Hand-over after the visit to a robot builder. They machine their own gear cases and assemble their own arms, and buy the axis drives complete. They need a servo motor with a holding brake for one axis of a new arm, 12,000 a year, ready to bolt on.

**Ratings:** 2 N m continuous in 40 °C air, 7 N m peak, 3,000 rpm, 630 W. With the power off, it must hold 2 N m. Their control needs at least 1.2 kg cm² of motor inertia. The shaft's teeth must stand 500 N across and 100 N along.

**Cabinet (fixed):** 400 V three-phase inverter, 24 V brake output, inputs for a two-pole resolver (7 V, 10 kHz) and a Pt1000. Power and signal cables end in M17 quick-lock plugs. Left and right arms route them differently, so each outlet must turn through at least 230°.

**Gear case (fixed):** 70 mm square seat, 60 mm bore, four M5 on an 82 mm circle, screwed from the motor's side. The gear's splined sleeve, JIS D 2001 9.5 x 17 x 0.5, starts 14 mm ahead of the seat; the shaft's tip must stand 23 mm ahead. Everything ahead of the seat must pass the 60 mm bore. There is oil in the case.

**Room:** 200 mm behind the seat with the outlets pointing forward, and 75 mm above the shaft's axis on the outlet side. On the other sides the body stays within the seat's outline. The motor rides on the arm, so 3.3 kg at most. Cells are hosed down: IP65.

**Service:** their workshop renews whatever wears against the oil, from the front, with hand tools.

**Cost:** 180 euros ex works at most.

Our side: we wind, turn, mill, grind, cut gears, press, mould plastics, harden and paint. Suppliers cover castings, forgings, extrusions, stampings, sintered parts, rubber, circuit boards, harnesses and catalogue drive parts.

# The design

**Torque inside a 70 mm square**

1. *Load cases.* 2 N m at 3,000 rpm is 2 × 314 = 628 W. The 500 N acts at mid-teeth, 18.6 mm ahead of the seat. The 7 N m peak loads everything from the winding to the spline.

2. *Stator and rotor.* A 63 mm stator leaves 3.5 mm of housing at the middle of each side. The rotor is 33 mm across in a 34 mm bore. With a 62 mm stack, 2 N m needs 2,000 / (2π × 16.75² × 62) = 0.018 N/mm² of shear in the gap. A 45 mm stack would need 0.025, with more current and heat.

3. *Winding.* Twelve teeth carry one coil each, against eight poles. A distributed winding has coil ends of about 20 mm instead of 6.5, which at the rear alone uses 13.5 of the 22 mm left in the room, and adds copper that gives no torque. Each coil has 108 turns of 0.355 mm wire: 108 × 0.4² = 17.3 mm² of the 20.9 mm² beside the winding needle's lane. Four coils in series make a phase.

4. *Heat.* I estimate 1.44 A and 11.2 ohms a phase for 2 N m, so 3 × 1.44² × 11.2 = 70 W cold and nearly 100 W hot. The stack is therefore shrunk into aluminium and the coils are potted in epoxy, so that heat reaches the housing and the gear case.

5. *Smooth running.* Twelve slots and eight poles cog every 15°, so the rear ring of magnets stands 7.5° from the front ring. Two kinds of rotor sheet would need two dies. One sheet, turned over for the rear half, does the same.

**Inertia where the gear leaves room**

6. *Flywheel.* The rotor alone has about 0.6 kg cm². A steel disc 59 mm across and 8 mm wide passes the 60 mm bore and adds ½π × 7,850 × 0.008 × 0.0295⁴ = 0.75 kg cm². Inside the housing, at 54 mm, it would have to be 11.4 mm wide and a fifth heavier, and would lengthen the motor. It is pressed on, and two M5 holes take a puller.

**A shaft that plugs into the gear**

7. *Spline and neck.* Behind the teeth an 8 mm neck lets the hob run out. There 7 N m gives 7,000 / (π × 8³/16) = 70 MPa of shear, and 500 N at 10 mm gives 5,000 / (π × 8³/32) = 99 MPa of bending. Together that is about 156 MPa equivalent. The notch at the 1 mm fillet raises it to about 230 MPa, under half of the 500 MPa or so that tempered 42CrMo4 stands in reversed bending.

8. *Bearings.* They stand 128 mm apart. The front one takes 500 × 161.6/128 = 631 N, the rear one 131 N. A 6202 in front is locked both ways, and a 6001 behind floats under a wave spring. Locking the rear one instead would send the shaft's heat growth to the spline. The 6202 is 35 mm across and cannot pass the stator, so it enters from the front and shares its bore with the 15 x 35 x 7 oil seal.

**Holding and measuring behind the winding**

9. *Brake.* Six springs of 31 N press on two faces: 186 × 2 × 0.38 × 18 mm = 2.5 N m. A permanent-magnet brake releases only within a voltage window, which a long cable makes uncertain. The brake is bought complete and sits ahead of the rear bearing.

10. *Resolver.* It is frameless and lies behind the rear bearing, so its zero can be set with only the cover off. Three clamps then hold it.

**Leads that join themselves**

11. *Winding board.* A ring board joins the 24 coil ends and carries two sockets. Their plugs sit in the brake's plate and mate as the rear housing goes on. Soldered leads would leave the housing hanging on its wires during assembly. The dowel stands 5.8 mm out and the plugs enter only 4 mm, so the dowel guides first.

12. *Outlets.* The pad lies 35 mm above the axis, which leaves 40 mm. A straight receptacle with its plug does not fit there. Two angled M17 swivels reach 66.8 mm above the axis.

**One skin, cast**

13. *Housings.* Milled from a 70 × 70 × 141 mm block of 1.87 kg, the main housing would be nearly three quarters chips. An extrusion needs a separate flange and another joint. At 12,000 a year and 180 euros, die-cast A380 with the flange in one piece wins. The corners are cut back so that the M5 heads have room behind the flange.

14. *Water and oil.* The joints have an O-ring on the spigot, a sponge gasket under the cover and O-rings in the swivels. The dowel's hole lies outside the spigot's O-ring, so it is blind.

**Making**

- Housings: die-cast, with 0.6° of draft on the sides and 1.5° on the main cores. Seats are turned, holes drilled, the receptacles' pad milled.
- Cover: die-cast to size. Gasket: die-cut sponge.
- Stator and rotor sheets: 0.5 mm M400-50A, stamped, 124 of each per motor.
- End insulators: PPS-GF40, moulded; one part serves both ends.
- Shaft: turned, milled, hobbed, induction-hardened at the front, ground. The ground shoulders need reliefs.
- Flywheel (C45) and balance plates (brass): turned. Resolver clamps: stamped.
- Winding board: FR4, four layers, from a board maker.
- Bought: magnets, bearings, seals, rings, brake, resolver, connectors, screws.

**Assembly and service**

1. Weld the stator pack, add liners and insulators, wind, and solder the board.
2. Drop the pack into the hot housing and pot it. Fit the front bearing, its ring and the dowel.
3. Wire the rear housing in the open, with receptacles, rear bearing and brake.
4. Press plates and sheets on the shaft, glue and band the magnets, balance, and fit the brake hub.
5. Stand the rotor tip up, lower the main housing over it, lock the bearing, and press in the seal and then the flywheel.
6. Turn it over, fit the rear housing, set and clamp the resolver, and close the cover.

To renew the seal, first prop the arm, because its brake comes away with the motor. Then undo the four M5, draw off the flywheel against the shaft's tip and change the seal. The flywheel goes back on hot, because pressing it on cold would send up to 7 kN through the front bearing's balls: 200 K opens its bore by 12 × 11.5e-6 × 200 = 0.028 mm, against a nominal 0.02 mm of interference. At the tight end of the fit, H6/r6 with 0.034 mm, that is not enough. The motor stays closed.

**Check**

The model that follows does not yet have the change to the shaft's tip named under the seal change, and it can't be released without it.

- 2 N m continuous at 40 °C: to be tested; the heat is the open question. At 60 K over the air the body sheds only about a third of the 100 W; whether the gear case takes the rest has to be worked out first.
- 7 N m peak: the neck carries it, and the spline's flanks bear 7,000 / (4.5 × 17 × 0.5 × 8) = 23 MPa, low for hardened steel. The winding's 5.7 A is an estimate, to be tested.
- 3,000 rpm and 630 W at 400 V: to be tested; back EMF is estimated at 275 V.
- Holding: met by calculation, 2.5 N m against 2, which is still held at a friction of 0.30.
- Inertia: met, 0.6 + 0.75 = about 1.35 kg cm² against 1.2.
- 500 N and 100 N on the teeth: met, 158 MPa at the neck with both forces and peak torque, about 235 with the notch. At 631 N the front bearing, rated 7.8 kN, lasts (7,800/631)³ = 1,890 million turns.
- Cabinet: met; resolver, Pt1000, 24 V brake and M17 connectors suit it. The pin layout of their plugs must still be asked for.
- Seat, bore and sleeve: met. The flywheel clears the bore by 0.5 mm all round, the tip stands at 23 mm, the teeth begin at 14.2 mm and the flywheel ends at 12 mm.
- Length: met, 177.7 of 200 mm behind the seat, and 195.4 mm with an outlet turned rearward.
- Height: met, 66.8 of 75 mm. Outline: met, 70 mm like the seat.
- Outlets: met, 266° each against 230°. The last 20° inward need the neighbour turned aside, and more than that once the cable plugs are on; how much depends on their size and has to be worked out.
- Mass: met, 2.78 kg planned. Estimates for the single pieces add up to 2.93 kg, still under 3.3.
- IP65: to be tested. The flange has no seal of its own, so its joint to the gear case needs sealant against oil and water.
- Seal change from the front with hand tools: missed in part. A hand puller draws the flywheel off, but refitting it needs a heater, and at the tight end of the fit 200 K is too little. The shaft's tip must get a tapped hole, so that a screw draws the flywheel on cold and the force stays out of the bearing; whether the thread and the teeth round it stand 7 kN has to be worked out.
- Cost: not costed, so suppliers' prices and our hours must be added up against the 180 euros before release. Cast housings, one rotor sheet and a complete bought brake serve it.

Three weak spots remain. The rear housing has only 1.8 mm of wall at its lower front corners, and the caster must confirm that it comes out tight. The self-mating plugs have 0.3 mm of play, so sockets and brake plate must be placed closely; their tolerances still have to be added up. Pressing on the flywheel takes up to an estimated 7 kN, which loads the shaft's 33 mm² rear shoulder with 210 MPa, under a third of the tempered steel's yield point.

design.py (build123d, millimetres) builds the pieces and their assembly, and ends with product, the parts list, where each made piece names the folder of its shop programs. Its other words: bodies: what moves as one, the first standing still; joins: how the copies of a body hold; joints: a tree, each at 0 in the pose drawn; after: joints that move first; holds_by: the pair that keeps a setting, or hand, or load; flexible: thin and springy; stops: copies that meet at the end of a range; springs: their two ends; cables: drawn only; order: each copy with the way it comes from, and how far; show: about six seconds of the product at work; stands: false if it is held, hung or bolted down; mounted: what a wall, door or bench holds; part_of: the larger machine; in_place: wound, tied or threaded where it sits; yearly: how many are made in a year; spec: the ratings, loads, sizes and flows of such a product; drives: what moves each axis; tools: tool points with their payload. Part 1 of 3:

FILE: design.py
"""Robot axis servo motor: 70 mm frame, 12 slots, 8 poles, holding brake, resolver, flywheel and toothed shaft end."""
import functools
import math

from build123d import *


# Pieces on the shaft's axis are built along z, which runs rearward, with y up. A size named ..._AT is a depth behind
# the flange face, and angles about the shaft are seen from the rear.

# Main housing; its underside mirrors the top
FRAME, BAND, FLANGE_T, FLANGE_R, HOUSING_L = 70, 42, 7, 3.5, 138
AXIS_Z = FRAME / 2
PILOT_D, PILOT_H = 60, 2.5  # j6 pilot of the 70 mm servo flange
BOLT_CIRCLE, BOLT_HOLE = 82, 5.5  # four M5 screws to the robot
WAIST_R, RIB_R, RIB_TOE_AT, RIB_AT = 34, 36.5, 20.5, 23.7
EDGE_R, ROOT_R, SMALL_R, LEAD_IN = 1.2, 1, 0.6, 0.5
FLANGE_CHAMFER = 0.4  # round the flange face and at the mouths of its bolt holes
SIDE_DRAFT, RECESS_DRAFT, CORE_DRAFT = 0.6, 2, 1.5
FACE_GROOVE_D, FACE_GROOVE_W = 48, 6  # cored ring in the pilot's face
FRONT_WALL_AT, BOSS_D, BOSS_END_AT, BOSS_BORE = 4.5, 41, 23, 30
POCKET_D, WEB_T, WEB_H = 60.8, 2.4, 12  # room for the front coil ends, and its four webs
SPIGOT_D, STATOR_SEAT_END_AT = 65, 97
LOCK_RIB_R, LOCK_RIB_END_AT, LOCK_GROOVE_D, LOCK_GROOVE = 1.3, 29.5, 66.2, (100.5, 102)  # the potting sets round four ribs and in a groove
TIE_X, TIE_Y = 31.5, 17
TIES = [(i * TIE_X, j * TIE_Y) for i in (1, -1) for j in (1, -1)]
DOWEL_D, DOWEL_L, DOWEL_XY, DOWEL_REAMED, DOWEL_DRILLED = 3, 10, (17.5, -31.5), 4.5, 5.2  # it finds its hole before the plugs reach their sockets
DOWEL_PRESSED, DOWEL_CLEAR_DEPTH = 4.2, 6.8
DOWEL_DRILL, DOWEL_REAMER, DOWEL_CLEAR = 2.8, 2.98, 3.1  # pressed into the main housing, free in the rear housing
DOWEL_BOSS_D, DOWEL_BOSS_TOP = 7, 9.6  # it keeps the dowel's hole blind in the rear housing

# Tapped holes: thread, pitch, depth of the thread, depth of the drill
M3_DEEP, M3_SHORT, M25_PAD, M25_POST = (3, 0.5, 8.2, 10), (3, 0.5, 7, 8.5), (2.5, 0.45, 4.7, 5.5), (2.5, 0.45, 6, 7.5)
M3_CLEAR, M25_CLEAR, DRILL_POINT, MOUTH = 3.4, 2.9, 140, 0.15

# Bearings (bore, outside, width, inner ring's shoulder), shaft seal and retaining rings
FRONT_BEARING, FRONT_BEARING_AT = (15, 35, 11, 21.4), 9.5  # 6202
REAR_BEARING, REAR_BEARING_AT = (12, 28, 8, 17.1), 139  # 6001
SEAL_W, OUTER_RING_PRESS = 7, 0.02  # DIN 3760 15 x 35 x 7, in one N7 bore with the front bearing
BORE_RING_T, BORE_GROOVE_D, SHAFT_RING_T, SHAFT_GROOVE_D, RING_PLAY = 1.5, 37, 1, 14.3, 0.1  # DIN 472 and DIN 471
WAVE_H, WAVE_T, WAVE_OD, WAVE_ID = 2, 0.3, 27.5, 22.5

# Stator
STATOR_D, STATOR_BORE, STATOR_SHRINK = 63, 34, 0.1
SHEET_T, SHEETS, STACK_AT, SLOTS = 0.5, 124, 32, 12
STACK_L = SHEET_T * SHEETS
STACK_END_AT = STACK_AT + STACK_L
TOOTH_PITCH = 360 / SLOTS
TOOTH_W, SLOT_TIP_R, SLOT_FLOOR_R, SLOT_MOUTH, SLOT_CORNER_R = 4.6, 18.1, 28.3, 2.2, 0.5
PEG_ANGLE, PEG_R, PEG_HOLE, PEG_D, PEG_L = 90, 29, 2, 1.75, 2.5
WELD_ANGLE, WELD_GROOVE_D = 30, 1.6
LINER_T, LINER_PROUD, LINER_MOUTH = 0.25, 1.2, 2.7
INSULATOR_D, INSULATOR_BORE, INSULATOR_T, INSULATOR_H, MOULD_DRAFT = 60, 34.2, 1.6, 6.5, 1
INNER_GUIDE, OUTER_GUIDE = (17.9, 1.1, 4.2), (28, 1.6, 10.4)  # radius, thickness, width
GUIDE_R, GUIDE_FOOT, STUD_D, STUD_L = 0.4, 0.4, 1.3, 2
COIL_IN_R, COIL_OUT_R, NEEDLE_GAP = 18.9, 26.75, 1.8  # 108 turns of 0.355 mm, 0.4 over the enamel, take 17.3 of 20.9 mm2 beside the lane of a 1.4 mm needle
COIL_START_R, COIL_FINISH_R, TINNED_D = 25.5, 19.8, 0.5
BOARD_D, BOARD_BORE, BOARD_T, WIRE_HOLE, LEAD_HOLE, STUD_HOLE = 62, 36, 1.6, 0.7, 0.9, 1.6
BOARD_AT = STACK_END_AT + INSULATOR_H
SENSOR_D, SENSOR_L, SENSOR_PITCH, SENSOR_ANGLE = 2.2, 4.5, 1.5, 165
POTTING_END_AT, MANDREL_FRONT, MANDREL_REAR = 103.8, (33.5, 33.9), (INSULATOR_BORE, 34.6)  # the mandrel widens rearward, and passes the stack's bore

# Keyed plugs of the leads, each as (poles, pitch, thickness, play in its socket)
PLUG_FLOAT, PLUG_PINCH = 0.3, -0.02
STATOR_PLUG, SENSOR_PLUG, BRAKE_PLUG, RESOLVER_PLUG = (3, 3.96, 3.4, PLUG_FLOAT), (2, 2, 3.4, PLUG_FLOAT), (2, 2, 2.4, PLUG_PINCH), (6, 1.25, 2.4, PLUG_PINCH)
SOCKET_H, SOCKET_DEPTH, SOCKET_WALL, PLUG_ENTERS, PLUG_GRIP, PLUG_SHOULDER, PLUG_KEY = 7, 4.6, 0.6, 4, 3, 0.5, 0.9
HEADER_PIN_D, HEADER_PIN_H, CRIMP_D, CRIMP_FROM, CRIMP_L = 0.7, 6.5, 1.4, 0.8, 6.4  # each crimp lies 4 deep in its chamber
PLUG_R, STATOR_PLUG_ANGLE, SENSOR_PLUG_ANGLE, BRAKE_PLUG_R, EAR_R, EAR_WEB = 28.8, 57, 135, 24.9, 32.2, 3
BOARD_PLUGS = ((STATOR_PLUG, STATOR_PLUG_ANGLE), (SENSOR_PLUG, SENSOR_PLUG_ANGLE))  # ears of the brake's plate carry them into their sockets on the winding board
BOARD_PLUG_AT = BOARD_AT + BOARD_T + SOCKET_H - PLUG_ENTERS

# Rotor
POLES, CORE_D, CORE_BORE, MAGNET_T, MAGNET_EDGE_T, MAGNET_ANGLE, GLUE_LINE = 8, 26.4, 17, 3, 2.4, 40, 0.05
ROW_GAP = 0.9  # between the two rows of magnets: it takes up the tolerances of stack and magnets
MAGNET_L = (STACK_L - ROW_GAP) / 2 - GLUE_LINE
SKEW = 180 / math.lcm(SLOTS, POLES)  # half a cogging period between the rows; with the crowned magnets it leaves 0.02 N m of cogging
CORE_RIB_W, CORE_RIB_H, CORE_HOLE_D, CORE_HOLE_R, ROTOR_D = 1, 0.8, 2.2, 10.85, 33
CORE_KEYWAY_FLOOR, TONGUE_PLAY = 7.6, 0.15  # a tongue in each sheet runs in a keyway of the shaft
POLE_ANGLE = SKEW / 2  # from the tongue: the rear half of the stack is turned over, which gives the skew
PLATE_D, PLATE_T = 31, 3

# Flywheel and output spline
FLYWHEEL_D, FLYWHEEL_W, FLYWHEEL_AT, FLYWHEEL_NOSE_R = 59, 8, -12, 1.2
FLYWHEEL_BORE, FLYWHEEL_HUB_D, FLYWHEEL_HUB_END_AT = 12, 26, -0.5
FLYWHEEL_PRESS = 0.02  # H6/r6: the hub stays elastic at 300 MPa and holds over 20 N m
PULLER_THREAD, PULLER_PITCH, PULLER_R = 5, 0.8, 19  # two holes for a puller that bears on the shaft's tip, when the seal is renewed
TIP_AT, TEETH_END_AT, TIP_CHAMFER = -23, -14.2, 0.8
MODULE, TEETH, PRESSURE_ANGLE, PROFILE_SHIFT = 0.5, 17, 20, 0.8
TEETH_D, TEETH_ROOT_D = MODULE * (TEETH + 2 * PROFILE_SHIFT + 0.4), MODULE * (TEETH + 2 * PROFILE_SHIFT - 2.5)

# Brake: 6 springs x 31 N x 2 faces x friction 0.38 x mean radius 18 mm hold 2.5 N m
BRAKE_D, BRAKE_BORE, BRAKE_BODY_L, BRAKE_FACE_AT, BRAKE_PILOT_L, BRAKE_SCREW_R = 54, 19, 15.5, 137, 1.5, 23.5
BRAKE_COIL_ID, BRAKE_COIL_OD, BRAKE_COIL_L, BRAKE_COIL_SUNK = 27, 40, 12, 0.3
BRAKE_GAP, ARMATURE_T, DISC_T, DISC_D, FIXED_PLATE_T, BRAKE_PLATE_BORE = 0.2, 4, 4, 41.5, 3, 31
DISC_COLLAR_D, DISC_COLLAR_L = 30, 7  # the disc's splines reach forward, so the hub ends before the armature
BRAKE_BODY_AT = BRAKE_FACE_AT - BRAKE_BODY_L
ARMATURE_AT = BRAKE_BODY_AT - BRAKE_GAP - ARMATURE_T
DISC_AT = ARMATURE_AT - DISC_T
FIXED_PLATE_AT = DISC_AT - FIXED_PLATE_T
SPACER_D, SPRING_D, SPRING_WIRE, SPRING_POCKET = 5, 4, 0.8, 10
M3_CLOSE = 3.2  # ISO 273 fine: the plate's screws also locate its two plugs
BRAKE_SCREW_ANGLE, SPACER_ANGLE, BRAKE_DOWEL_ANGLE, BRAKE_SPRINGS = 30, 90, 255, 6
HUB_AT, HUB_L, HUB_BORE, SPLINES, SPLINE_ROOT_D, SPLINE_TIP_D, SPLINE_W = 103, 12, 15, 12, 24, 27, 3
KEY_W, KEY_L, KEYWAY_DEPTH = 5, 10, 3  # DIN 6885 A 5 x 5 x 10

# Resolver of size 15, its nut and its clamps
RESOLVER_D, RESOLVER_NECK_D, RESOLVER_L, RESOLVER_RIM_L, RESOLVER_AT = 36.8, 33.5, 16, 7.5, 152.5
RESOLVER_BORE, RESOLVER_ROTOR_D, RESOLVER_GAP, NUT_THREAD, NUT_PITCH, NUT_AF, NUT_H = 9.52, 20, 0.3, 8, 0.75, 13, 4
RESOLVER_FLAT, RESOLVER_SOCKET_AT = 16, 165.5  # its socket lies on a flat of the neck, mouth up
CLAMP_D, CLAMP_T, CLAMP_FLAT, CLAMP_R, CLAMP_ANGLE = 10, 1.9, 3.4, 22, 90
HEEL_R, HEEL_H = 24.2, 0.25  # each clamp bridges from a heel on its post to the rim, so it squeezes whatever the rim's tolerance

# Shaft behind the teeth, each step with its diameter, the depth at which it ends and whether it is ground
SHAFT_END_AT, SHAFT_CHAMFER, RELIEF_W, RELIEF_DEPTH, CENTRE_D, NECK_FILLET, TEETH_FILLET = 173.5, 0.4, 1.3, 0.25, 2.5, 1, 0.4
SHAFT_STEPS = {
    "teeth": (TEETH_D, TEETH_END_AT, False),
    "hob run-out": (8, -8.6, False),
    "flywheel seat": (FLYWHEEL_BORE + FLYWHEEL_PRESS, FLYWHEEL_HUB_END_AT, True),
    "front journal": (FRONT_BEARING[0] + 0.01, FRONT_BEARING_AT + FRONT_BEARING[2], True),
    "collar": (20, STACK_AT - PLATE_T, False),
    "core seat": (CORE_BORE + 0.06, STACK_END_AT + PLATE_T + 1, True),
    "hub shoulder": (16.6, HUB_AT, False),
    "hub seat": (HUB_BORE + 0.02, HUB_AT + HUB_L + 3, True),
    "brake passage": (14.5, REAR_BEARING_AT, False),
    "rear journal": (REAR_BEARING[0] + 0.01, REAR_BEARING_AT + REAR_BEARING[2] + 0.5, True),
    "resolver shoulder": (11.6, RESOLVER_AT, False),
    "resolver seat": (RESOLVER_BORE - 0.02, RESOLVER_AT + RESOLVER_L - 2, True),
    "thread": (NUT_THREAD, SHAFT_END_AT, False),
}
THREAD_RELIEF_D, THREAD_RELIEF_W = 6.8, 1.85

# Rear housing, from its joint face
REAR_L, REAR_FLANGE_T, PAD_W, PAD_FRONT, PAD_CORNER_R = 34, 2.8, 59, 1, 1.7
CHANNEL_R, LUG_X, LUG_Y, LUG_R, LUG_SLOPE, LUG_TOE, LUG_RAMP = 3.4, 30.4, 24.5, 3.4, 25, 14.5, 2.5
LUGS = [(i * LUG_X, j * LUG_Y) for i in (1, -1) for j in (1, -1)]
SPIGOT_L, SPIGOT_BORE, SPIGOT_PLAY = 6, 59.2, 0.04
O_RING_CORD, O_GROOVE_W, O_GROOVE_DEPTH, O_GROOVE_FROM = 1.5, 2, 1.25, 2
ROOM_TOP, ROOM_RIB, ROOM_RIB_W, ROOM_SIDE, ROOM_BOTTOM, ROOM_CORNER_R, BAY_X, BAY_Y = 31.8, 28, 3.8, 26, 32.2, 1.6, 32.2, 10.6
REAR_BOSS_D, REAR_BOSS_BORE, REAR_BOSS_END, POST_W, EARTH_R = 34, 21, 13.5, 7, 28.5
POST_CORE_D, POST_CORE_L = 5, 13.5
POST_TOP = RESOLVER_AT + RESOLVER_RIM_L - HOUSING_L
SPRING_SEAT = REAR_BEARING_AT + REAR_BEARING[2] + WAVE_H - HOUSING_L
WINDOW_R, WINDOW_W, WINDOW_ANGLE, WINDOW_SPAN, LINING_T, LINING_LIP = 25.8, 7, 57, 18, 0.35, 0.5
WINDOW_ANGLES = (WINDOW_ANGLE, 180 - WINDOW_ANGLE)
EARTH_TOP, EARTH_TURN, TERMINAL_L, TERMINAL_T, WASHER_T = 21, 40, 8, 0.8, 0.4

# Rear cover
GASKET_T, GASKET_SQUEEZED = 2, 1.3  # sponge: a pad under each ear stops the squeeze at 35%, which takes about 130 N
GASKET_INSET, GASKET_OVERHANG = 0.1, 0.8  # from the cover's edge, and into the room
COVER_AT, COVER_T, EAR_T, COVER_DRAFT, COVER_EDGE_R = HOUSING_L + REAR_L + GASKET_SQUEEZED, 2.2, 1.6, 3, 0.7
DOME_D, DOME_FLATS, DOME_H, FOOT_D, FOOT_X, FOOT_Y = 66, 60.6, 2.2, 4.4, 24, 29
TAB_T, TAB_H, TAB_PLAY = 1.7, 2.8, 0.3

# M17 angled swivel receptacles, from the pad; x runs toward the mouth, z gives their heights
SWIVEL_AT, SWIVEL_Y = 158, 15.2
PAD_RECESS_D, PAD_RECESS_H, PAD_HOLE = 17, 2.4, 14  # the leads' plugs pass the hole
PLATE_SQUARE, PLATE_CORNER_R, PLATE_HOLES, PLATE_H, PLATE_SEAT = 25.5, 2.8, 20.2, 4, 2
COLLAR_D, COLLAR_H, LOBE_R, LOBE_OFFSET, PIP_D, PIP_R, PIP_ANGLE = 22.8, 9, 9.3, 3.5, 3, 11.6, 112
ELBOW_D, ELBOW_BACK, ELBOW_FRONT, BARREL_Z, RIDGE_Z = 21.4, 11.7, 20.7, 20.5, 31.8
BARREL_D, RIDGE_FOOT, RIDGE_TOP_BACK, RIDGE_TOP_FRONT, CHEEK_FOOT, CHEEK_TOP = 20.2, 12.6, 7.4, 9.4, 7.6, 4
NECK_D, NOSE_D, MOUTH_X, LOCK_D, LOCK_RIBS = 16.3, 15.7, 37.4, 18.4, ((23.2, 24.7), (26.3, 27))
THREAD_D, THREAD_PITCH, THREAD_CRESTS, FLUTE_W, FLUTE_ANGLE = 16.8, 1, 6, 3.4, 12
CLOSER_X, CLOSER_SEAT, ARROW_X, ARROW_L, ARROW_DEPTH, ARROW_FLANK = -7.8, 29.5, 16.4, 3.6, 0.4, 40
NOTCH_W, NOTCH_L, NOTCH_DEPTH = 0.6, 2.8, 0.3  # in both flanks of the ridge, where hood and base meet
SOCKET_D, STEM_D, SLEEVE_D, SLEEVE_H, PASSAGE_D = 19, 15, 16.6, 3, 12
SPLIT_LOW, SPLIT_X, SPLIT_HIGH = 12.5, -5.7, 27.5
CARRIER_D, CARRIER_X, CARRIER_L, PIN_CIRCLE, PIN_D, PIN_BARREL_D, PIN_BARREL_L, PIN_L = 13.2, 14, 14, 7.6, 1, 1.8, 7, 15.5
PIN_SUNK, EARTH_LEAD = 4, 1.5  # each crimp lies so deep in its chamber, and the earth pin stands so far ahead of the others
SHROUD_D, SHROUD_L, WELL_D = 11.6, 7.5, 2.8  # each power pin stands in a well: 3.5 mm of air and 5 of creepage to the shell, more to its neighbours
BOND_W, BOND_T, BOND_FROM, BOND_L, BOND_PRESS = 1.2, 0.2, 6, 6, 0.2  # the leaf that joins the earth pin to the hood
POWER_PINS, SIGNAL_PINS, POWER_WIRE, SIGNAL_WIRE = 6, 8, 1.2, 0.8
STEM_RIM_H, RELIEF_SLEEVE_L, RELIEF_HEAD_D, RELIEF_HEAD_T, POWER_GRIP, SIGNAL_GRIP = 1.2, 5, 16, 1, 3.5, 2.8
SWIVEL_IN, SWIVEL_OUT, SWIVEL_ASIDE = 43, 223, 90  # with its neighbour turned aside, each swivels until it meets that one's back

BASE = (Align.CENTER, Align.CENTER, Align.MIN)


def tan(degrees):
    return math.tan(math.radians(degrees))


def polar(radius, degrees):
    return radius * math.cos(math.radians(degrees)), radius * math.sin(math.radians(degrees))


def thirds(start):
    return [start + 120 * k for k in range(3)]


def mirrored(half):
    """A closed outline from its right half."""
    return half + [(-x, y) for x, y in reversed(half) if x]


def lathe_section(points):
    """A half section (radius, z) to revolve about z."""
    with BuildSketch(Plane.XZ) as section:
        Polygon(*points, align=None)
    return section.sketch


def ring_section(inside, outside, z0, z1, edge=0.0):
    """The half section of a ring, with its edges chamfered."""
    with BuildSketch(Plane.XZ) as section:
        with Locations((inside / 2, z0)):
            Rectangle((outside - inside) / 2, z1 - z0, align=Align.MIN)
        if edge:
            chamfer(section.vertices(), edge)
    return section.sketch


@functools.cache
def tapped_hole(thread, pitch, depth, drilled):
    """A blind tapped hole that runs from z = 0 toward -z."""
    r, core = thread / 2, (thread - pitch) / 2
    with BuildPart() as hole:
        revolve(lathe_section([(0, 0), (r + MOUTH, 0), (r, -MOUTH), (r, -depth), (core, -depth), (core, -drilled), (0, -drilled - core / tan(DRILL_POINT / 2))]), Axis.Z)
    return hole.part


# ---------------------------------------------------------------- housings

def frame_outline():
    """The 70 mm square, its sides drafted from the parting line."""
    side = FRAME / 2 - FRAME / 2 * tan(SIDE_DRAFT)
    with BuildSketch() as outline:
        Polygon(*mirrored([(side, -FRAME / 2), (FRAME / 2, 0), (side, FRAME / 2)]), align=None)
        fillet([v for v in outline.vertices() if abs(v.Y) > 1], FLANGE_R)
    return outline.sketch


def corner_recess():
    """One of the four recesses behind the flange, with the rib that stands in it."""
    far, lean = FRAME / 2 + 5, tan(RECESS_DRAFT)
    wall = lambda height: BAND / 2 + (FRAME / 2 - height) * lean
    root = wall(BAND / 2)
    with BuildPart() as recess:
        with BuildSketch(Plane.XY.offset(FLANGE_T - 1)):
            Polygon((root, root), (far, wall(far)), (far, far), (wall(far), far), align=None)
        extrude(amount=HOUSING_L)
        split(bisect_by=Plane((0, FRAME / 2, FLANGE_T), x_dir=(1, 0, 0), z_dir=(0, tan(SIDE_DRAFT), 1)))
        revolve(lathe_section([(0, 0), (WAIST_R, 0), (WAIST_R, RIB_TOE_AT), (RIB_R, RIB_AT), (RIB_R, 2 * HOUSING_L), (0, 2 * HOUSING_L)]), Axis.Z, mode=Mode.SUBTRACT)
        fillet([e for e in recess.edges() if max(e.center().X, e.center().Y) < far - 1 and e.center().Z < HOUSING_L], ROOT_R)
    return recess.part


@functools.cache
def housing_skin(stock=0.0):
    """The main housing's outside, solid, with so much stock on both end faces."""
    with BuildPart() as skin:
        extrude(Pos(0, 0, -stock) * frame_outline(), HOUSING_L + 2 * stock)
        outside = skin.faces()
        upper = corner_recess().fuse(corner_recess().mirror(Plane.YZ))
        add([upper, upper.mirror(Plane.XZ)], mode=Mode.SUBTRACT)
        on_frame = lambda p: min(face.distance_to(p) for face in outside) < 1e-3
        rim = [e for e in skin.edges() if FLANGE_T - 0.01 < (e @ 0.5).Z < HOUSING_L - 1 and abs((e @ 0.5).Y) > 1 and on_frame(e @ 0.5)]
        fillet(rim, EDGE_R)
    return skin.part


def lock_ribs():
    """Four ribs on the pocket's wall that keep the potted stator from turning when the housing is hot."""
    with BuildPart() as ribs:
        with BuildSketch(Plane.XY.offset(LOCK_RIB_END_AT)):
            with PolarLocations(POCKET_D / 2, 4, TOOTH_PITCH / 2):
                Circle(LOCK_RIB_R)
        extrude(amount=FRONT_WALL_AT - LOCK_RIB_END_AT - 1, taper=-RECESS_DRAFT)
    return ribs.part


def front_pocket():
    """The cored room round the front bearing's boss, between four webs."""
    lean = tan(CORE_DRAFT)
    with BuildPart() as pocket:
        with BuildSketch(Plane.XZ) as section:
            Polygon((0, BOSS_END_AT), (BOSS_D / 2, BOSS_END_AT), (BOSS_D / 2 + (BOSS_END_AT - FRONT_WALL_AT) * lean, FRONT_WALL_AT),
                    (POCKET_D / 2 - (STACK_AT - FRONT_WALL_AT) * lean, FRONT_WALL_AT), (POCKET_D / 2, STACK_AT), (0, STACK_AT), align=None)
            fillet([v for v in section.vertices() if v.X > 1 and v.Y < STACK_AT], ROOT_R)
        revolve(axis=Axis.Z)
        with BuildSketch(Plane.XZ) as web:
            root = WEB_T / 2 + WEB_H * tan(RECESS_DRAFT)
            Polygon(*mirrored([(root, FRONT_WALL_AT), (WEB_T / 2, FRONT_WALL_AT + WEB_H)]), align=None)
            fillet(web.vertices().group_by(Axis.Y)[-1], ROOT_R)
        bar = extrude(amount=FRAME / 2, both=True, mode=Mode.PRIVATE)
        with PolarLocations(0, 2, 45, 180):
            add(bar, mode=Mode.SUBTRACT)
        on_web = lambda p: abs(abs(p.X) - abs(p.Y)) < 2 * WEB_T and p.Z < FRONT_WALL_AT + WEB_H + 0.1
        walls = [f for f in pocket.faces() if not on_web(f.center()) or f.area > 200]
        fillet([e for e in pocket.edges() if on_web(e @ 0.5) and any(e in f.edges() for f in walls)], SMALL_R)
        add(lock_ribs(), mode=Mode.SUBTRACT)
    return pocket.part


def face_groove(stock=0.0):
    """The half section of the cored ring in the pilot's face."""
    lean = (PILOT_H + stock) * tan(2 * COVER_DRAFT)
    inner, outer, top = (FACE_GROOVE_D - FACE_GROOVE_W) / 2, (FACE_GROOVE_D + FACE_GROOVE_W) / 2, -PILOT_H - stock
    with BuildSketch(Plane.XZ) as section:
        Polygon((inner - lean, top), (outer + lean, top), (outer, 0), (inner, 0), align=None)
        fillet(section.vertices().group_by(Axis.Y)[-1], ROOT_R)
    return section.sketch


def front_bore():
    """The seat of seal and front bearing (N7), as (radius, z), without the ring's groove."""
    r, end = (FRONT_BEARING[1] - OUTER_RING_PRESS) / 2, FRONT_BEARING_AT + FRONT_BEARING[2]
    return [(r + LEAD_IN, -PILOT_H), (r, 2 * LEAD_IN - PILOT_H), (r, end), (BOSS_BORE / 2, end), (BOSS_BORE / 2, BOSS_END_AT)]


def stator_bore():
    """The seats of the rear housing's spigot and of the stator (H7), as (radius, z)."""
    return [(SPIGOT_D / 2 + LEAD_IN, HOUSING_L), (SPIGOT_D / 2, HOUSING_L - 2 * LEAD_IN), (SPIGOT_D / 2, STATOR_SEAT_END_AT + 2),
            (STATOR_D / 2, STATOR_SEAT_END_AT), (STATOR_D / 2, STACK_AT)]


def closed_on_axis(points):
    return lathe_section([(0, points[0][1]), *points, (0, points[-1][1])])


def make_main_housing():
    with BuildPart() as housing:
        add(housing_skin())
        chamfer(housing.faces().sort_by(Axis.Z)[0].edges(), FLANGE_CHAMFER)
        revolve(closed_on_axis([(PILOT_D / 2, 0), (PILOT_D / 2, LEAD_IN - PILOT_H), (PILOT_D / 2 - LEAD_IN, -PILOT_H)]), Axis.Z)
        revolve(face_groove(), Axis.Z, mode=Mode.SUBTRACT)
        add(front_pocket(), mode=Mode.SUBTRACT)
        revolve(closed_on_axis(stator_bore()), Axis.Z, mode=Mode.SUBTRACT)
        revolve(closed_on_axis(front_bore()), Axis.Z, mode=Mode.SUBTRACT)
        revolve(ring_section(BOSS_BORE, BORE_GROOVE_D, FRONT_BEARING_AT - BORE_RING_T - RING_PLAY, FRONT_BEARING_AT), Axis.Z, mode=Mode.SUBTRACT)
        revolve(ring_section(STATOR_D, LOCK_GROOVE_D, *LOCK_GROOVE), Axis.Z, mode=Mode.SUBTRACT)
        with Locations(Location((0, 0, 0), (180, 0, 0))), PolarLocations(BOLT_CIRCLE / 2, 4, 45):
            CounterSinkHole(BOLT_HOLE / 2, BOLT_HOLE / 2 + FLANGE_CHAMFER, FLANGE_T + 1, counter_sink_angle=90)
        with Locations(*[(x, y, HOUSING_L) for x, y in TIES]):
            add(tapped_hole(*M3_DEEP), mode=Mode.SUBTRACT)
        with Locations((*DOWEL_XY, HOUSING_L)):
            add(dowel_hole(DOWEL_DRILL, DOWEL_REAMER), mode=Mode.SUBTRACT)
    return housing.part


def dowel_hole(drilled, reamed=None, depth=DOWEL_DRILLED):
    """A blind hole for one end of the dowel, from z = 0 toward -z."""
    r, core = (reamed or drilled) / 2, drilled / 2
    step = [(r, -DOWEL_REAMED), (core, -DOWEL_REAMED)] if reamed else []
    with BuildPart() as hole:
        revolve(lathe_section([(0, 0), (r + MOUTH, 0), (r, -MOUTH), *step, (core, -depth), (0, -depth - core / tan(DRILL_POINT / 2))]), Axis.Z)
    return hole.part


def lug_outline():
    """The lug of one cover screw, on the upper right."""
    x, y = polar(LUG_R, 90 - LUG_SLOPE)
    inner = FOOT_X
    run = LUG_X + x - inner
    under = polar(LUG_R, RECESS_DRAFT - 90)
    with BuildSketch() as lug:
        with BuildLine():
            arc = CenterArc((LUG_X, LUG_Y), LUG_R, RECESS_DRAFT - 90, 180 - LUG_SLOPE - RECESS_DRAFT)
            Polyline(arc @ 1, (inner, LUG_Y + y + run * tan(LUG_SLOPE)), (inner, LUG_Y + under[1] - (LUG_X - inner) * tan(RECESS_DRAFT)), arc @ 0)
        make_face()
    return lug.sketch


def fourfold(shape):
    upper = [shape, shape.mirror(Plane.YZ)]
    return upper + [s.mirror(Plane.XZ) for s in upper]


def rear_outline(channels=True):
    """The rear housing's section: pad on top, side bands, and a channel for the key behind each housing screw."""
    half, shelf, corner = FRAME / 2, TIE_Y - CHANNEL_R, PAD_W / 2 - BAND / 2
    step = [(half, shelf - (half - TIE_X) * tan(RECESS_DRAFT)), (TIE_X, shelf), (PAD_W / 2, shelf)] if channels else [(half, shelf), (LUG_X + LUG_R, LUG_Y), (PAD_W / 2, LUG_Y)]
    right = [(0, -half), (BAND / 2, BAND / 2 * tan(SIDE_DRAFT) - half), (PAD_W / 2, corner - half - 0.5), *[(x, -y) for x, y in reversed(step)], *step, (PAD_W / 2, half)]
    with BuildSketch() as outline:
        Polygon(*mirrored(right), align=None)
        fillet([v for v in outline.vertices() if abs(v.X) > 1 and (abs(v.Y) > LUG_Y + 1 or abs(v.X) > half - 0.01)], EDGE_R)
        if channels:
            with Locations(*TIES):
                Circle(CHANNEL_R, mode=Mode.SUBTRACT)
    return outline.sketch


def room_outline():
    """The mouth of the room round the resolver, with ribs for the receptacles' screws and a bay in each side band."""
    inner, outer = SWIVEL_Y - PLATE_HOLES / 2, SWIVEL_Y + PLATE_HOLES / 2
    right = [(BAND / 2 - 1, -ROOM_BOTTOM), (ROOM_SIDE, 6 - ROOM_BOTTOM), (ROOM_SIDE, -BAY_Y - 2), (ROOM_SIDE + 3, -BAY_Y), (BAY_X, -BAY_Y), (BAY_X, BAY_Y), (ROOM_SIDE + 3, BAY_Y),
             (ROOM_SIDE, BAY_Y + 2), (ROOM_SIDE, TIE_Y + 3), (outer + 1.5, LUG_Y - 1), (outer + 1.5, ROOM_RIB), (outer - ROOM_RIB_W / 2, ROOM_RIB), (outer - ROOM_RIB_W, ROOM_TOP),
             (inner + ROOM_RIB_W, ROOM_TOP), (inner + ROOM_RIB_W / 2, ROOM_RIB), (inner - ROOM_RIB_W / 2, ROOM_RIB), (inner - ROOM_RIB_W / 2 - 0.7, ROOM_TOP)]
    with BuildSketch() as outline:
        Polygon(*mirrored(right), align=None)
        fillet(outline.vertices(), ROOM_CORNER_R)
    return outline.sketch


def window_outline(angle=0.0, more=0.0):
    with BuildSketch(Plane.XY.offset(REAR_FLANGE_T)) as outline:
        SlotArc(Edge.make_circle(WINDOW_R, start_angle=angle - WINDOW_SPAN / 2, end_angle=angle + WINDOW_SPAN / 2), WINDOW_W + 2 * more)
    return outline.sketch


def windows():
    """The two windows for the leads, power on the right and signal on the left."""
    with BuildPart() as cores:
        for angle in WINDOW_ANGLES:
            extrude(window_outline(angle), -REAR_FLANGE_T - 2, taper=RECESS_DRAFT)
    return cores.part


def make_window_sleeve():
    """Sleeving that lines a window, with its rear end turned out: it keeps the leads off the metal's edges."""
    through = BRAKE_FACE_AT - HOUSING_L - REAR_FLANGE_T
    with BuildPart() as sleeve:
        extrude(window_outline(WINDOW_ANGLE, 0.04), through, taper=RECESS_DRAFT)
        extrude(window_outline(WINDOW_ANGLE, LINING_LIP), LINING_T)
        extrude(Pos(0, 0, LINING_T) * window_outline(WINDOW_ANGLE, -LINING_T + 0.04), through - LINING_T - 1, taper=RECESS_DRAFT, mode=Mode.SUBTRACT)
    return sleeve.part


def post_cores():
    """Pins that core the three resolver posts from the front."""
    with BuildPart() as cores:
        with BuildSketch(Plane.XY.offset(BRAKE_FACE_AT - HOUSING_L - 1)):
            with PolarLocations(CLAMP_R, 3, CLAMP_ANGLE):
                Circle(POST_CORE_D / 2)
        extrude(amount=POST_CORE_L, taper=RECESS_DRAFT)
        fillet(cores.edges().group_by(Axis.Z)[-1], ROOT_R)
    return cores.part


@functools.cache
def rear_skin(stock=0.0):
    """The rear housing's outside, solid, with so much stock on both end faces."""
    joint = housing_skin().faces().sort_by(Axis.Z)[-1]
    with BuildPart() as skin:
        extrude(Pos(0, 0, -HOUSING_L - stock) * joint, REAR_FLANGE_T + stock, dir=(0, 0, 1))
        extrude(Pos(0, 0, REAR_FLANGE_T) * rear_outline(), REAR_L + stock - REAR_FLANGE_T)
        with BuildPart():  # the pad's front edge, over the flange; the two lower corners reach as far forward and close the room there
            with BuildSketch(Plane.XZ) as plan:
                with Locations((0, PAD_FRONT)):
                    Rectangle(PAD_W, REAR_FLANGE_T - PAD_FRONT, align=(Align.CENTER, Align.MIN))
                fillet(plan.vertices().group_by(Axis.Y)[0], PAD_CORNER_R)
            extrude(amount=FRAME, both=True)
            extrude(rear_outline(), REAR_L, mode=Mode.INTERSECT)
        with BuildPart(mode=Mode.PRIVATE) as lug:
            extrude(Pos(0, 0, LUG_TOE) * lug_outline(), REAR_L + stock - LUG_TOE)
            split(bisect_by=Plane((PAD_W / 2, 0, LUG_TOE), x_dir=(0, 1, 0), z_dir=(-LUG_RAMP, 0, LUG_X + LUG_R - PAD_W / 2)))
            fillet([e for e in lug.faces().filter_by(lambda f: f.normal_at().Z < -0.1 and f.normal_at().X > 0.1).edges() if e.center().X > PAD_W / 2 + 0.01], ROOT_R)
        add(fourfold(lug.part))
        under_pad = lambda p: abs(abs(p.X) - PAD_W / 2) < 0.01 and LUG_Y + LUG_R < p.Y < FRAME / 2 - 2 * EDGE_R and LUG_TOE + 1 < p.Z < REAR_L - 1
        fillet([e for e in skin.edges() if under_pad(e @ 0.5)], SMALL_R)
    return skin.part


@functools.cache
def rear_room(stock=0.0):
    """What the rear core leaves hollow: all but the bearing's boss, three resolver posts, the earth post and the dowel's boss."""
    lean = tan(CORE_DRAFT)
    with BuildPart() as room:
        extrude(Pos(0, 0, REAR_L) * room_outline(), REAR_FLANGE_T - REAR_L, taper=CORE_DRAFT)
        with BuildSketch(Plane.XY.offset(REAR_BOSS_END)):
            Circle(REAR_BOSS_D / 2)
        extrude(amount=REAR_FLANGE_T - REAR_BOSS_END - 1, taper=-CORE_DRAFT, mode=Mode.SUBTRACT)
        with BuildSketch(Plane.XY.offset(POST_TOP + stock)):
            with PolarLocations(CLAMP_R - 1, 3, CLAMP_ANGLE):
                SlotCenterToCenter(2, POST_W - 2 * stock * lean)
        extrude(amount=REAR_FLANGE_T - POST_TOP - stock - 1, taper=-CORE_DRAFT, mode=Mode.SUBTRACT)
        with BuildSketch(Plane.XY.offset(EARTH_TOP)):
            with Locations((EARTH_R + 2, 0)):
                SlotCenterToCenter(4, POST_W)
        extrude(amount=REAR_FLANGE_T - EARTH_TOP - 1, taper=-CORE_DRAFT, mode=Mode.SUBTRACT)
        with BuildSketch(Plane.XY.offset(DOWEL_BOSS_TOP)):
            with Locations(DOWEL_XY):
                Circle(DOWEL_BOSS_D / 2)
        extrude(amount=REAR_FLANGE_T - DOWEL_BOSS_TOP - 1, taper=-2 * CORE_DRAFT, mode=Mode.SUBTRACT)
        beside_earth = lambda p: BAY_X - 2 < p.X and abs(p.Y) < POST_W and REAR_FLANGE_T + 1 < p.Z < EARTH_TOP - 1
        fillet([e for e in room.edges() if beside_earth(e @ 0.5)], ROOT_R)
        fillet(room.edges().group_by(Axis.Z)[0], SMALL_R)
    return room.part


def spigot_outside():
    r = (SPIGOT_D - SPIGOT_PLAY) / 2
    return [(r - LEAD_IN, -SPIGOT_L), (r, LEAD_IN - SPIGOT_L), (r, 0)]


def rear_bore():
    """From the front, as (radius, z): the spigot's bore, the brake's face, the floating bearing's seat (H7), the spring's shoulder."""
    face, r = BRAKE_FACE_AT - HOUSING_L, REAR_BEARING[1] / 2 + 0.01
    return [(SPIGOT_BORE / 2 + LEAD_IN, -SPIGOT_L), (SPIGOT_BORE / 2, LEAD_IN - SPIGOT_L), (SPIGOT_BORE / 2, face), (r + LEAD_IN, face), (r, face + LEAD_IN), (r, SPRING_SEAT),
            (REAR_BOSS_BORE / 2, SPRING_SEAT), (REAR_BOSS_BORE / 2, REAR_BOSS_END)]


def resolver_seat():
    """From the heels of the three posts inward, as (radius, z)."""
    r, top = RESOLVER_D / 2 + 0.02, POST_TOP - HEEL_H
    return [(HEEL_R + HEEL_H, POST_TOP), (HEEL_R, top), (r + SHAFT_CHAMFER, top), (r, top - SHAFT_CHAMFER), (r, RESOLVER_AT - HOUSING_L)]


def pad_holes():
    """The receptacles' eight screws, as (x, z) on the pad."""
    return [(side * SWIVEL_Y + i * PLATE_HOLES / 2, SWIVEL_AT - HOUSING_L + j * PLATE_HOLES / 2) for side in (1, -1) for i in (1, -1) for j in (1, -1)]


def make_rear_housing():
    groove_d = SPIGOT_D - 2 * O_GROOVE_DEPTH
    with BuildPart() as housing:
        add(rear_skin())
        revolve(closed_on_axis(spigot_outside()), Axis.Z)
        revolve(ring_section(groove_d, SPIGOT_D, -O_GROOVE_FROM - O_GROOVE_W, -O_GROOVE_FROM), Axis.Z, mode=Mode.SUBTRACT)
        add(rear_room(), mode=Mode.SUBTRACT)
        revolve(closed_on_axis(rear_bore()), Axis.Z, mode=Mode.SUBTRACT)
        revolve(closed_on_axis(resolver_seat()), Axis.Z, mode=Mode.SUBTRACT)
        add([windows(), post_cores()], mode=Mode.SUBTRACT)
        with Locations(*TIES):
            Cylinder(M3_CLEAR / 2, REAR_FLANGE_T, align=BASE, mode=Mode.SUBTRACT)
        with Locations(*[(*polar(BRAKE_SCREW_R, a), -2) for a in thirds(BRAKE_SCREW_ANGLE)]):
            Cylinder(M3_CLEAR / 2, REAR_FLANGE_T + 2, align=BASE, mode=Mode.SUBTRACT)
        with Locations((*polar(BRAKE_SCREW_R, BRAKE_DOWEL_ANGLE), -2)):
            Cylinder(DOWEL_CLEAR / 2, REAR_FLANGE_T + 2, align=BASE, mode=Mode.SUBTRACT)
        with Locations(Location(DOWEL_XY, (180, 0, 0))):
            add(dowel_hole(DOWEL_CLEAR, depth=DOWEL_CLEAR_DEPTH), mode=Mode.SUBTRACT)
        with Locations(*[(x, y, REAR_L) for x, y in LUGS]):
            add(tapped_hole(*M3_SHORT), mode=Mode.SUBTRACT)
        with Locations(*[(*polar(CLAMP_R, a), POST_TOP - HEEL_H) for a in thirds(CLAMP_ANGLE)]):
            add(tapped_hole(*M25_POST), mode=Mode.SUBTRACT)
        with Locations((EARTH_R, 0, EARTH_TOP)):
            add(tapped_hole(*M3_SHORT), mode=Mode.SUBTRACT)
        with Locations(*[Location((x, FRAME / 2, z), (-90, 0, 0)) for x, z in pad_holes()]):
            add(tapped_hole(*M25_PAD), mode=Mode.SUBTRACT)
        with Locations(*[Location((side * SWIVEL_Y, FRAME / 2, SWIVEL_AT - HOUSING_L), (-90, 0, 0)) for side in (1, -1)]):
            CounterBoreHole(PAD_HOLE / 2, PAD_RECESS_D / 2, PAD_RECESS_H, FRAME / 2 - ROOM_RIB)
    return housing.part


def dome_outline(inset=0.0):
    with BuildSketch() as dome:
        Circle(DOME_D / 2 - inset)
        Rectangle(DOME_D + 1, DOME_FLATS - 2 * inset, mode=Mode.INTERSECT)
        fillet(dome.vertices().filter_by(lambda v: abs(v.Y) > 1), FLANGE_R)
    return dome.sketch


def cover_outline():
    with BuildSketch() as outline:
        add(rear_outline(channels=False))
        add(fourfold(lug_outline()))
    return outline.sketch


def make_rear_cover():
    with BuildPart() as cover:
        extrude(cover_outline(), EAR_T)
        extrude(Pos(0, 0, EAR_T) * dome_outline(), COVER_T + DOME_H - EAR_T, taper=COVER_DRAFT)
        fillet(cover.faces().filter_by(Plane.XY).sort_by(Axis.Z)[1].inner_wires()[0].edges(), SMALL_R)
        with BuildSketch():
            add(cover_outline())
            Rectangle(PAD_W, FRAME, mode=Mode.INTERSECT)
            with Locations(*LUGS):
                Circle(LUG_R - 0.2, mode=Mode.SUBTRACT)
        extrude(amount=COVER_T)
        with BuildSketch(Plane.XY.offset(COVER_T)):
            with GridLocations(2 * FOOT_X, 2 * FOOT_Y, 2, 2):
                Circle(FOOT_D / 2)
        extrude(amount=DOME_H, taper=COVER_DRAFT)
        fillet(cover.edges().group_by(Axis.Z)[-1], COVER_EDGE_R)
        extrude(dome_outline(COVER_T + 0.5), DOME_H, taper=2 * COVER_DRAFT, mode=Mode.SUBTRACT)
        fillet(cover.faces().sort_by_distance((0, 0, 0))[0].edges(), ROOT_R)
        with BuildSketch():  # two tabs that find the bays
            with GridLocations(2 * (BAY_X - TAB_PLAY) - TAB_T + 0.2, 0, 2, 1):
                RectangleRounded(TAB_T - 0.2, 2 * (BAY_Y - TAB_PLAY), COVER_EDGE_R)
        extrude(amount=-TAB_H, taper=COVER_DRAFT)
        fillet([e for e in cover.edges() if abs(e.center().Z) < 0.01 and DOME_D / 2 - COVER_T - 0.45 < abs(e.center().X) < BAY_X and abs(e.center().Y) < BAY_Y], SMALL_R)
        with BuildSketch() as pads:  # the screws clamp through these
            with Locations(*LUGS):
                Circle(LUG_R - 0.2)
            Rectangle(PAD_W, FRAME, mode=Mode.SUBTRACT)
            fillet([v for v in pads.vertices() if abs(abs(v.X) - PAD_W / 2) < 0.01], SMALL_R)
        extrude(amount=-GASKET_SQUEEZED, taper=2 * COVER_DRAFT)
        with Locations(*LUGS):
            Cylinder(M3_CLEAR / 2, 2 * COVER_T, mode=Mode.SUBTRACT)
    return cover.part


def gasket_outline():
    with BuildSketch() as outline:
        add(offset(cover_outline(), -GASKET_INSET, kind=Kind.INTERSECTION, mode=Mode.PRIVATE))
        add(offset(room_outline(), -GASKET_OVERHANG, mode=Mode.PRIVATE), mode=Mode.SUBTRACT)
        RectangleRounded(2 * (BAY_X - TAB_PLAY), 2 * (BAY_Y - TAB_PLAY), COVER_EDGE_R, mode=Mode.SUBTRACT)  # it clings to the cover's tabs
        corner = Rectangle(FRAME, FRAME, align=Align.MIN, mode=Mode.PRIVATE)
        add(fourfold(Pos(PAD_W / 2 - TAB_PLAY, LUG_Y - LUG_R - TAB_PLAY) * corner), mode=Mode.SUBTRACT)  # clear of the cover's pads
    return outline.sketch


def make_cover_gasket():  # closed-cell silicone sponge
    with BuildPart() as gasket:
        extrude(gasket_outline(), GASKET_T)
    return gasket.part


# ---------------------------------------------------------------- plugs and sockets of the leads

def contacts(kind):
    """Where the contacts of a plug lie along y."""
    poles, pitch, *_ = kind
    return [(k - (poles - 1) / 2) * pitch for k in range(poles)]


def plug_size(kind, more=0.0):
    """Thickness and width of a plug's nose, with so much more all round."""
    poles, pitch, thickness, _ = kind
    return thickness + 2 * more, (poles - 1) * pitch + thickness + 2 * more


def socket_size(kind):
    return plug_size(kind, kind[-1] + SOCKET_WALL)


def plug_outline(kind, more=0.0):
    """The nose's section; one corner is cut off, so that it enters one way only."""
    with BuildSketch() as outline:
        Rectangle(*plug_size(kind, more))
        chamfer(outline.vertices().group_by(Axis.X)[-1].sort_by(Axis.Y)[-1], PLUG_KEY)
    return outline.sketch


def make_plug(kind, nose=PLUG_ENTERS):  # catches are left off, and so are the contacts of the brake's and the resolver's plugs
    thickness, width = plug_size(kind)
    with BuildPart() as plug:
        extrude(plug_outline(kind), nose)
        chamfer(plug.edges().group_by(Axis.Z)[0], SHAFT_CHAMFER)
        with Locations((0, 0, nose)):
            Box(thickness, width + 2 * PLUG_SHOULDER, PLUG_GRIP, align=BASE)
    return plug.part


def make_socket(kind):
    with BuildPart() as socket:
        Box(*socket_size(kind), SOCKET_H, align=BASE)
        extrude(Pos(0, 0, SOCKET_H) * plug_outline(kind, kind[-1]), -SOCKET_DEPTH, mode=Mode.SUBTRACT)
        chamfer(socket.faces().sort_by(Axis.Z)[-1].inner_wires()[0].edges(), SOCKET_WALL / 2)
    return socket.part


def make_board_plug(kind):
    """Its shoulder bears on the back of the brake's plate. Each pin has as much play in its entry as the plug has in the socket."""
    with BuildPart() as plug:
        add(make_plug(kind, DISC_AT - BOARD_PLUG_AT))
        with Locations(*[(0, y, CRIMP_FROM) for y in contacts(kind)]):
            Hole(HEADER_PIN_D / 2 + PLUG_FLOAT)
            Cylinder(CRIMP_D / 2, 2 * CRIMP_L, align=BASE, mode=Mode.SUBTRACT)
    return plug.part


def make_board_socket(kind):
    with BuildPart() as socket:
        add(make_socket(kind))
        with Locations(*[(0, y) for y in contacts(kind)]):
            Hole(HEADER_PIN_D / 2)
    return socket.part


def make_header_pin():
    with BuildPart() as pin:
        with Locations((0, 0, -BOARD_T)):
            Cylinder(HEADER_PIN_D / 2, BOARD_T + HEADER_PIN_H, align=BASE)
        chamfer(pin.edges().filter_by(GeomType.CIRCLE), HEADER_PIN_D / 4)
    return pin.part


def make_crimp_contact():
    with BuildPart() as contact:
        revolve(ring_section(HEADER_PIN_D, CRIMP_D, CRIMP_FROM, CRIMP_FROM + CRIMP_L), Axis.Z)
    return contact.part


# ---------------------------------------------------------------- stator

def slot_half_width(radius, inset=0.0):
    """Half the slot's width so far out along its centre line: its sides run parallel to the teeth."""
    return radius * tan(TOOTH_PITCH / 2) - (TOOTH_W / 2 + inset) / math.cos(math.radians(TOOTH_PITCH / 2))


def slot_corners():
    """One slot about the x axis, as (x, y, corner radius); its mouth runs on into the bore."""
    upper = [(SLOT_FLOOR_R, slot_half_width(SLOT_FLOOR_R), SLOT_CORNER_R), (SLOT_TIP_R, slot_half_width(SLOT_TIP_R), SLOT_CORNER_R),
             (SLOT_TIP_R, SLOT_MOUTH / 2, SLOT_CORNER_R / 2), (STATOR_BORE / 2 - 1, SLOT_MOUTH / 2, SLOT_CORNER_R / 2)]
    return upper + [(x, -y, r) for x, y, r in reversed(upper)]


def toothed_ring(outside, bore):
    with BuildSketch() as slot:
        Polygon(*[(x, y) for x, y, _ in slot_corners()], align=None)
        for x, y, r in slot_corners():
            fillet(slot.vertices().sort_by_distance((x, y, 0))[0], r)
    with BuildSketch() as ring:
        Circle(outside / 2)
        Circle(bore / 2, mode=Mode.SUBTRACT)
        with PolarLocations(0, SLOTS, TOOTH_PITCH / 2):
            add(slot.sketch, mode=Mode.SUBTRACT)
    return ring.sketch


def make_stator_lamination():
    with BuildPart() as sheet:
        with BuildSketch():
            add(toothed_ring(STATOR_D + STATOR_SHRINK, STATOR_BORE))
            with PolarLocations(PEG_R, 3, PEG_ANGLE):
                Circle(PEG_HOLE / 2, mode=Mode.SUBTRACT)
            with PolarLocations(STATOR_D / 2, 3, WELD_ANGLE):
                Circle(WELD_GROOVE_D / 2, mode=Mode.SUBTRACT)
        extrude(amount=SHEET_T)
    return sheet.part

def make_slot_liner():
    """It lines the slot and turns in under both tooth tips."""
    with BuildPart() as liner:
        with BuildSketch() as section:
            Polygon(*[(x, side * slot_half_width(x)) for x, side in ((SLOT_TIP_R, -1), (SLOT_FLOOR_R, -1), (SLOT_FLOOR_R, 1), (SLOT_TIP_R, 1))], align=None)
            fillet(section.vertices(), SLOT_CORNER_R)
            offset(amount=-LINER_T, mode=Mode.SUBTRACT)
            with Locations((SLOT_TIP_R, 0)):
                Rectangle(4 * LINER_T, LINER_MOUTH, mode=Mode.SUBTRACT)
        extrude(amount=STACK_L + 2 * LINER_PROUD)
    return liner.part


def coil_guides(foot=0.0):
    """A wall on each side of each coil end, with so much foot all round."""
    with BuildSketch(Plane.XY.offset(INSULATOR_T)) as guides:
        for radius, thickness, width in (INNER_GUIDE, OUTER_GUIDE):
            with PolarLocations(radius, SLOTS):
                RectangleRounded(thickness + 2 * foot, width + 2 * foot, GUIDE_R + foot)
    return guides.sketch


@functools.cache
def make_end_insulator():
    with BuildPart() as insulator:
        Cylinder(STATOR_D / 2, INSULATOR_T, align=BASE)
        extrude(coil_guides(GUIDE_FOOT), GUIDE_FOOT + 0.1, taper=45)
        extrude(toothed_ring(INSULATOR_D, INSULATOR_BORE), INSULATOR_H, mode=Mode.INTERSECT)
        extrude(coil_guides(), INSULATOR_H - INSULATOR_T, taper=MOULD_DRAFT)
        with BuildSketch(Plane.XY.offset(INSULATOR_H)):  # studs for the winding board
            with PolarLocations(OUTER_GUIDE[0], 3, PEG_ANGLE):
                Circle(STUD_D / 2)
        extrude(amount=STUD_L, taper=MOULD_DRAFT)
        with BuildSketch():  # pegs for the stack
            with PolarLocations(PEG_R, 3, PEG_ANGLE):
                Circle(PEG_D / 2)
        extrude(amount=-PEG_L, taper=MOULD_DRAFT)
    return insulator.part


@functools.cache
def make_coil():
    """The winding of the tooth on the x axis, about the middle of the stack; its two tinned ends stand up for the board."""
    window_w, window_l = TOOTH_W + 2 * LINER_T, STACK_L + 2 * INSULATOR_T
    with BuildPart() as coil:
        for radius in (COIL_IN_R, COIL_OUT_R):
            build = radius * tan(TOOTH_PITCH / 2) - NEEDLE_GAP / 2 - window_w / 2
            with BuildSketch(Plane.YZ.offset(radius)):
                RectangleRounded(window_w + 2 * build, window_l + 2 * build, build + LINER_T)
        loft(ruled=True)
        with BuildSketch(Plane.YZ):
            RectangleRounded(window_w, window_l, LINER_T)
        extrude(amount=STATOR_D / 2, mode=Mode.SUBTRACT)
        with Locations(*[(radius, 0, window_l / 2 + 1) for radius in (COIL_START_R, COIL_FINISH_R)]):
            Cylinder(TINNED_D / 2, INSULATOR_H - INSULATOR_T + BOARD_T - 0.5, align=BASE)
    return coil.part


def make_winding_board():
    with BuildPart() as board:
        with BuildSketch():
            Circle(BOARD_D / 2)
            Circle(BOARD_BORE / 2, mode=Mode.SUBTRACT)
            for radius in (COIL_START_R, COIL_FINISH_R):
                with PolarLocations(radius, SLOTS):
                    Circle(WIRE_HOLE / 2, mode=Mode.SUBTRACT)
            with PolarLocations(OUTER_GUIDE[0], 3, PEG_ANGLE):
                Circle(STUD_HOLE / 2, mode=Mode.SUBTRACT)
            for kind, angle in BOARD_PLUGS:
                with PolarLocations(PLUG_R, 1, angle), Locations(*[(0, y) for y in contacts(kind)]):
                    Circle(LEAD_HOLE / 2, mode=Mode.SUBTRACT)
            with PolarLocations(PLUG_R, 1, SENSOR_ANGLE), GridLocations(0, SENSOR_PITCH, 1, 2):
                Circle(WIRE_HOLE / 2, mode=Mode.SUBTRACT)
        extrude(amount=BOARD_T)
    return board.part


def make_temperature_sensor():
    """It hangs by its two leads from the board, between two coil ends."""
    with BuildPart() as sensor:
        Cylinder(SENSOR_D / 2, SENSOR_L, rotation=(180, 0, 0), align=BASE)
        fillet(sensor.edges().sort_by(Axis.Z)[0], ROOT_R / 2)
        with GridLocations(0, SENSOR_PITCH, 1, 2):
            Cylinder(TINNED_D / 2, BOARD_T, align=BASE)
    return sensor.part


def make_potting():
    """The resin in the front pocket, round both coil ends and in the slots. It is poured from the rear, round a mandrel that seals on the bearing boss."""
    front, rear = STACK_AT - INSULATOR_T, STACK_END_AT + INSULATOR_T
    with BuildPart() as potting:
        add(front_pocket())
        split(bisect_by=Plane.XY.offset(front), keep=Keep.BOTTOM)
        revolve(closed_on_axis([(MANDREL_FRONT[0] / 2, BOSS_END_AT), (MANDREL_FRONT[1] / 2, front)]), Axis.Z, mode=Mode.SUBTRACT)
        revolve(lathe_section([(MANDREL_REAR[0] / 2, rear), (STATOR_D / 2, rear), (STATOR_D / 2, STATOR_SEAT_END_AT), (SPIGOT_D / 2, STATOR_SEAT_END_AT + 2),
                               (SPIGOT_D / 2, POTTING_END_AT), (MANDREL_REAR[1] / 2, POTTING_END_AT)]), Axis.Z)
        revolve(ring_section(STATOR_D, LOCK_GROOVE_D, *LOCK_GROOVE), Axis.Z)
        with BuildSketch(Plane.XY.offset(front)):  # it fills all that is left of each slot
            with PolarLocations((INSULATOR_BORE / 2 + COIL_OUT_R) / 2 + 0.2, SLOTS, TOOTH_PITCH / 2):
                Rectangle(COIL_OUT_R - INSULATOR_BORE / 2, NEEDLE_GAP - 0.1)
        extrude(amount=rear - front)
        with Locations((0, 0, STACK_AT + STACK_L / 2)), PolarLocations(0, SLOTS):
            add(make_coil(), mode=Mode.SUBTRACT)
        with Locations((0, 0, STACK_END_AT), Location((0, 0, STACK_AT), (0, 180, 0))):
            add(make_end_insulator(), mode=Mode.SUBTRACT)
        revolve(ring_section(BOARD_BORE, BOARD_D, BOARD_AT, BOARD_AT + BOARD_T), Axis.Z, mode=Mode.SUBTRACT)
        with Locations((0, 0, BOARD_AT)), PolarLocations(PLUG_R, 1, SENSOR_ANGLE):
            add(make_temperature_sensor(), mode=Mode.SUBTRACT)
        for kind, angle in BOARD_PLUGS:
            with Locations((0, 0, BOARD_AT + BOARD_T)), PolarLocations(PLUG_R, 1, angle):
                Box(*socket_size(kind), SOCKET_H, align=BASE, mode=Mode.SUBTRACT)
    return potting.part


# ---------------------------------------------------------------- rotor

def shaft_steps():
    """Each step of the shaft as (name, diameter, from, to, ground)."""
    starts = [TIP_AT] + [end for _, end, _ in SHAFT_STEPS.values()]
    return [(name, d, start, end, ground) for (name, (d, end, ground)), start in zip(SHAFT_STEPS.items(), starts)]


def shaft_outline(stock=0.0):
    """The shaft as (radius, z), with so much stock on the ground seats. Each step has a lead-in at its outer end."""
    points = []
    for name, d, start, end, ground in shaft_steps():
        r, c = d / 2 + stock * ground, {"teeth": TIP_CHAMFER, "thread": NUT_PITCH, "hob run-out": 0, "hub shoulder": 0}.get(name, SHAFT_CHAMFER)
        if not c or name == "collar":
            points += [(r, start), (r, end)]
        elif end < STACK_AT:
            points += [(r - c, start), (r, start + c), (r, end)]
        elif name in ("core seat", "hub seat", "rear journal"):
            points += [(r, start), (r, end - 2 * c)]
        else:
            points += [(r, start), (r, end - c), (r - c, end)]
    return [p for p, q in zip(points, points[1:] + [(0, 0)]) if math.dist(p, q) > 1e-6]


def shaft_grooves():
    """The reliefs at the ground shoulders, the retaining rings' grooves and the thread's relief, as (diameter, from, to)."""
    reliefs = [(d - 2 * RELIEF_DEPTH, *((end - RELIEF_W, end) if end < STACK_AT else (start, start + RELIEF_W))) for _, d, start, end, ground in shaft_steps() if ground]
    thread_at = SHAFT_STEPS["resolver seat"][1]
    rings = [(SHAFT_GROOVE_D, start, start + SHAFT_RING_T + RING_PLAY) for start in (FRONT_BEARING_AT - SHAFT_RING_T - RING_PLAY, HUB_AT + HUB_L)]
    return reliefs + rings + [(THREAD_RELIEF_D, thread_at, thread_at + THREAD_RELIEF_W)]


def tooth_gap():
    """One gap between the involute teeth, half a pitch from the x axis."""
    pitch_r, root_r = MODULE * TEETH / 2, TEETH_ROOT_D / 2
    base_r = pitch_r * math.cos(math.radians(PRESSURE_ANGLE))
    involute = lambda r: math.degrees(math.tan(a := math.acos(base_r / r)) - a)
    half_gap = lambda r: (90 - math.degrees(2 * PROFILE_SHIFT * tan(PRESSURE_ANGLE))) / TEETH - involute(pitch_r) + involute(r)
    radii = [root_r + (TEETH_D / 2 + 0.1 - root_r) * k / 4 for k in range(5)]
    flank = lambda side: [polar(r, 180 / TEETH + side * half_gap(r)) for r in radii]
    with BuildSketch() as gap:
        with BuildLine():
            Spline(*flank(1))
            Spline(*flank(-1))
            Line(flank(1)[0], flank(-1)[0])
            Line(flank(1)[-1], flank(-1)[-1])
        make_face()
    return gap.sketch
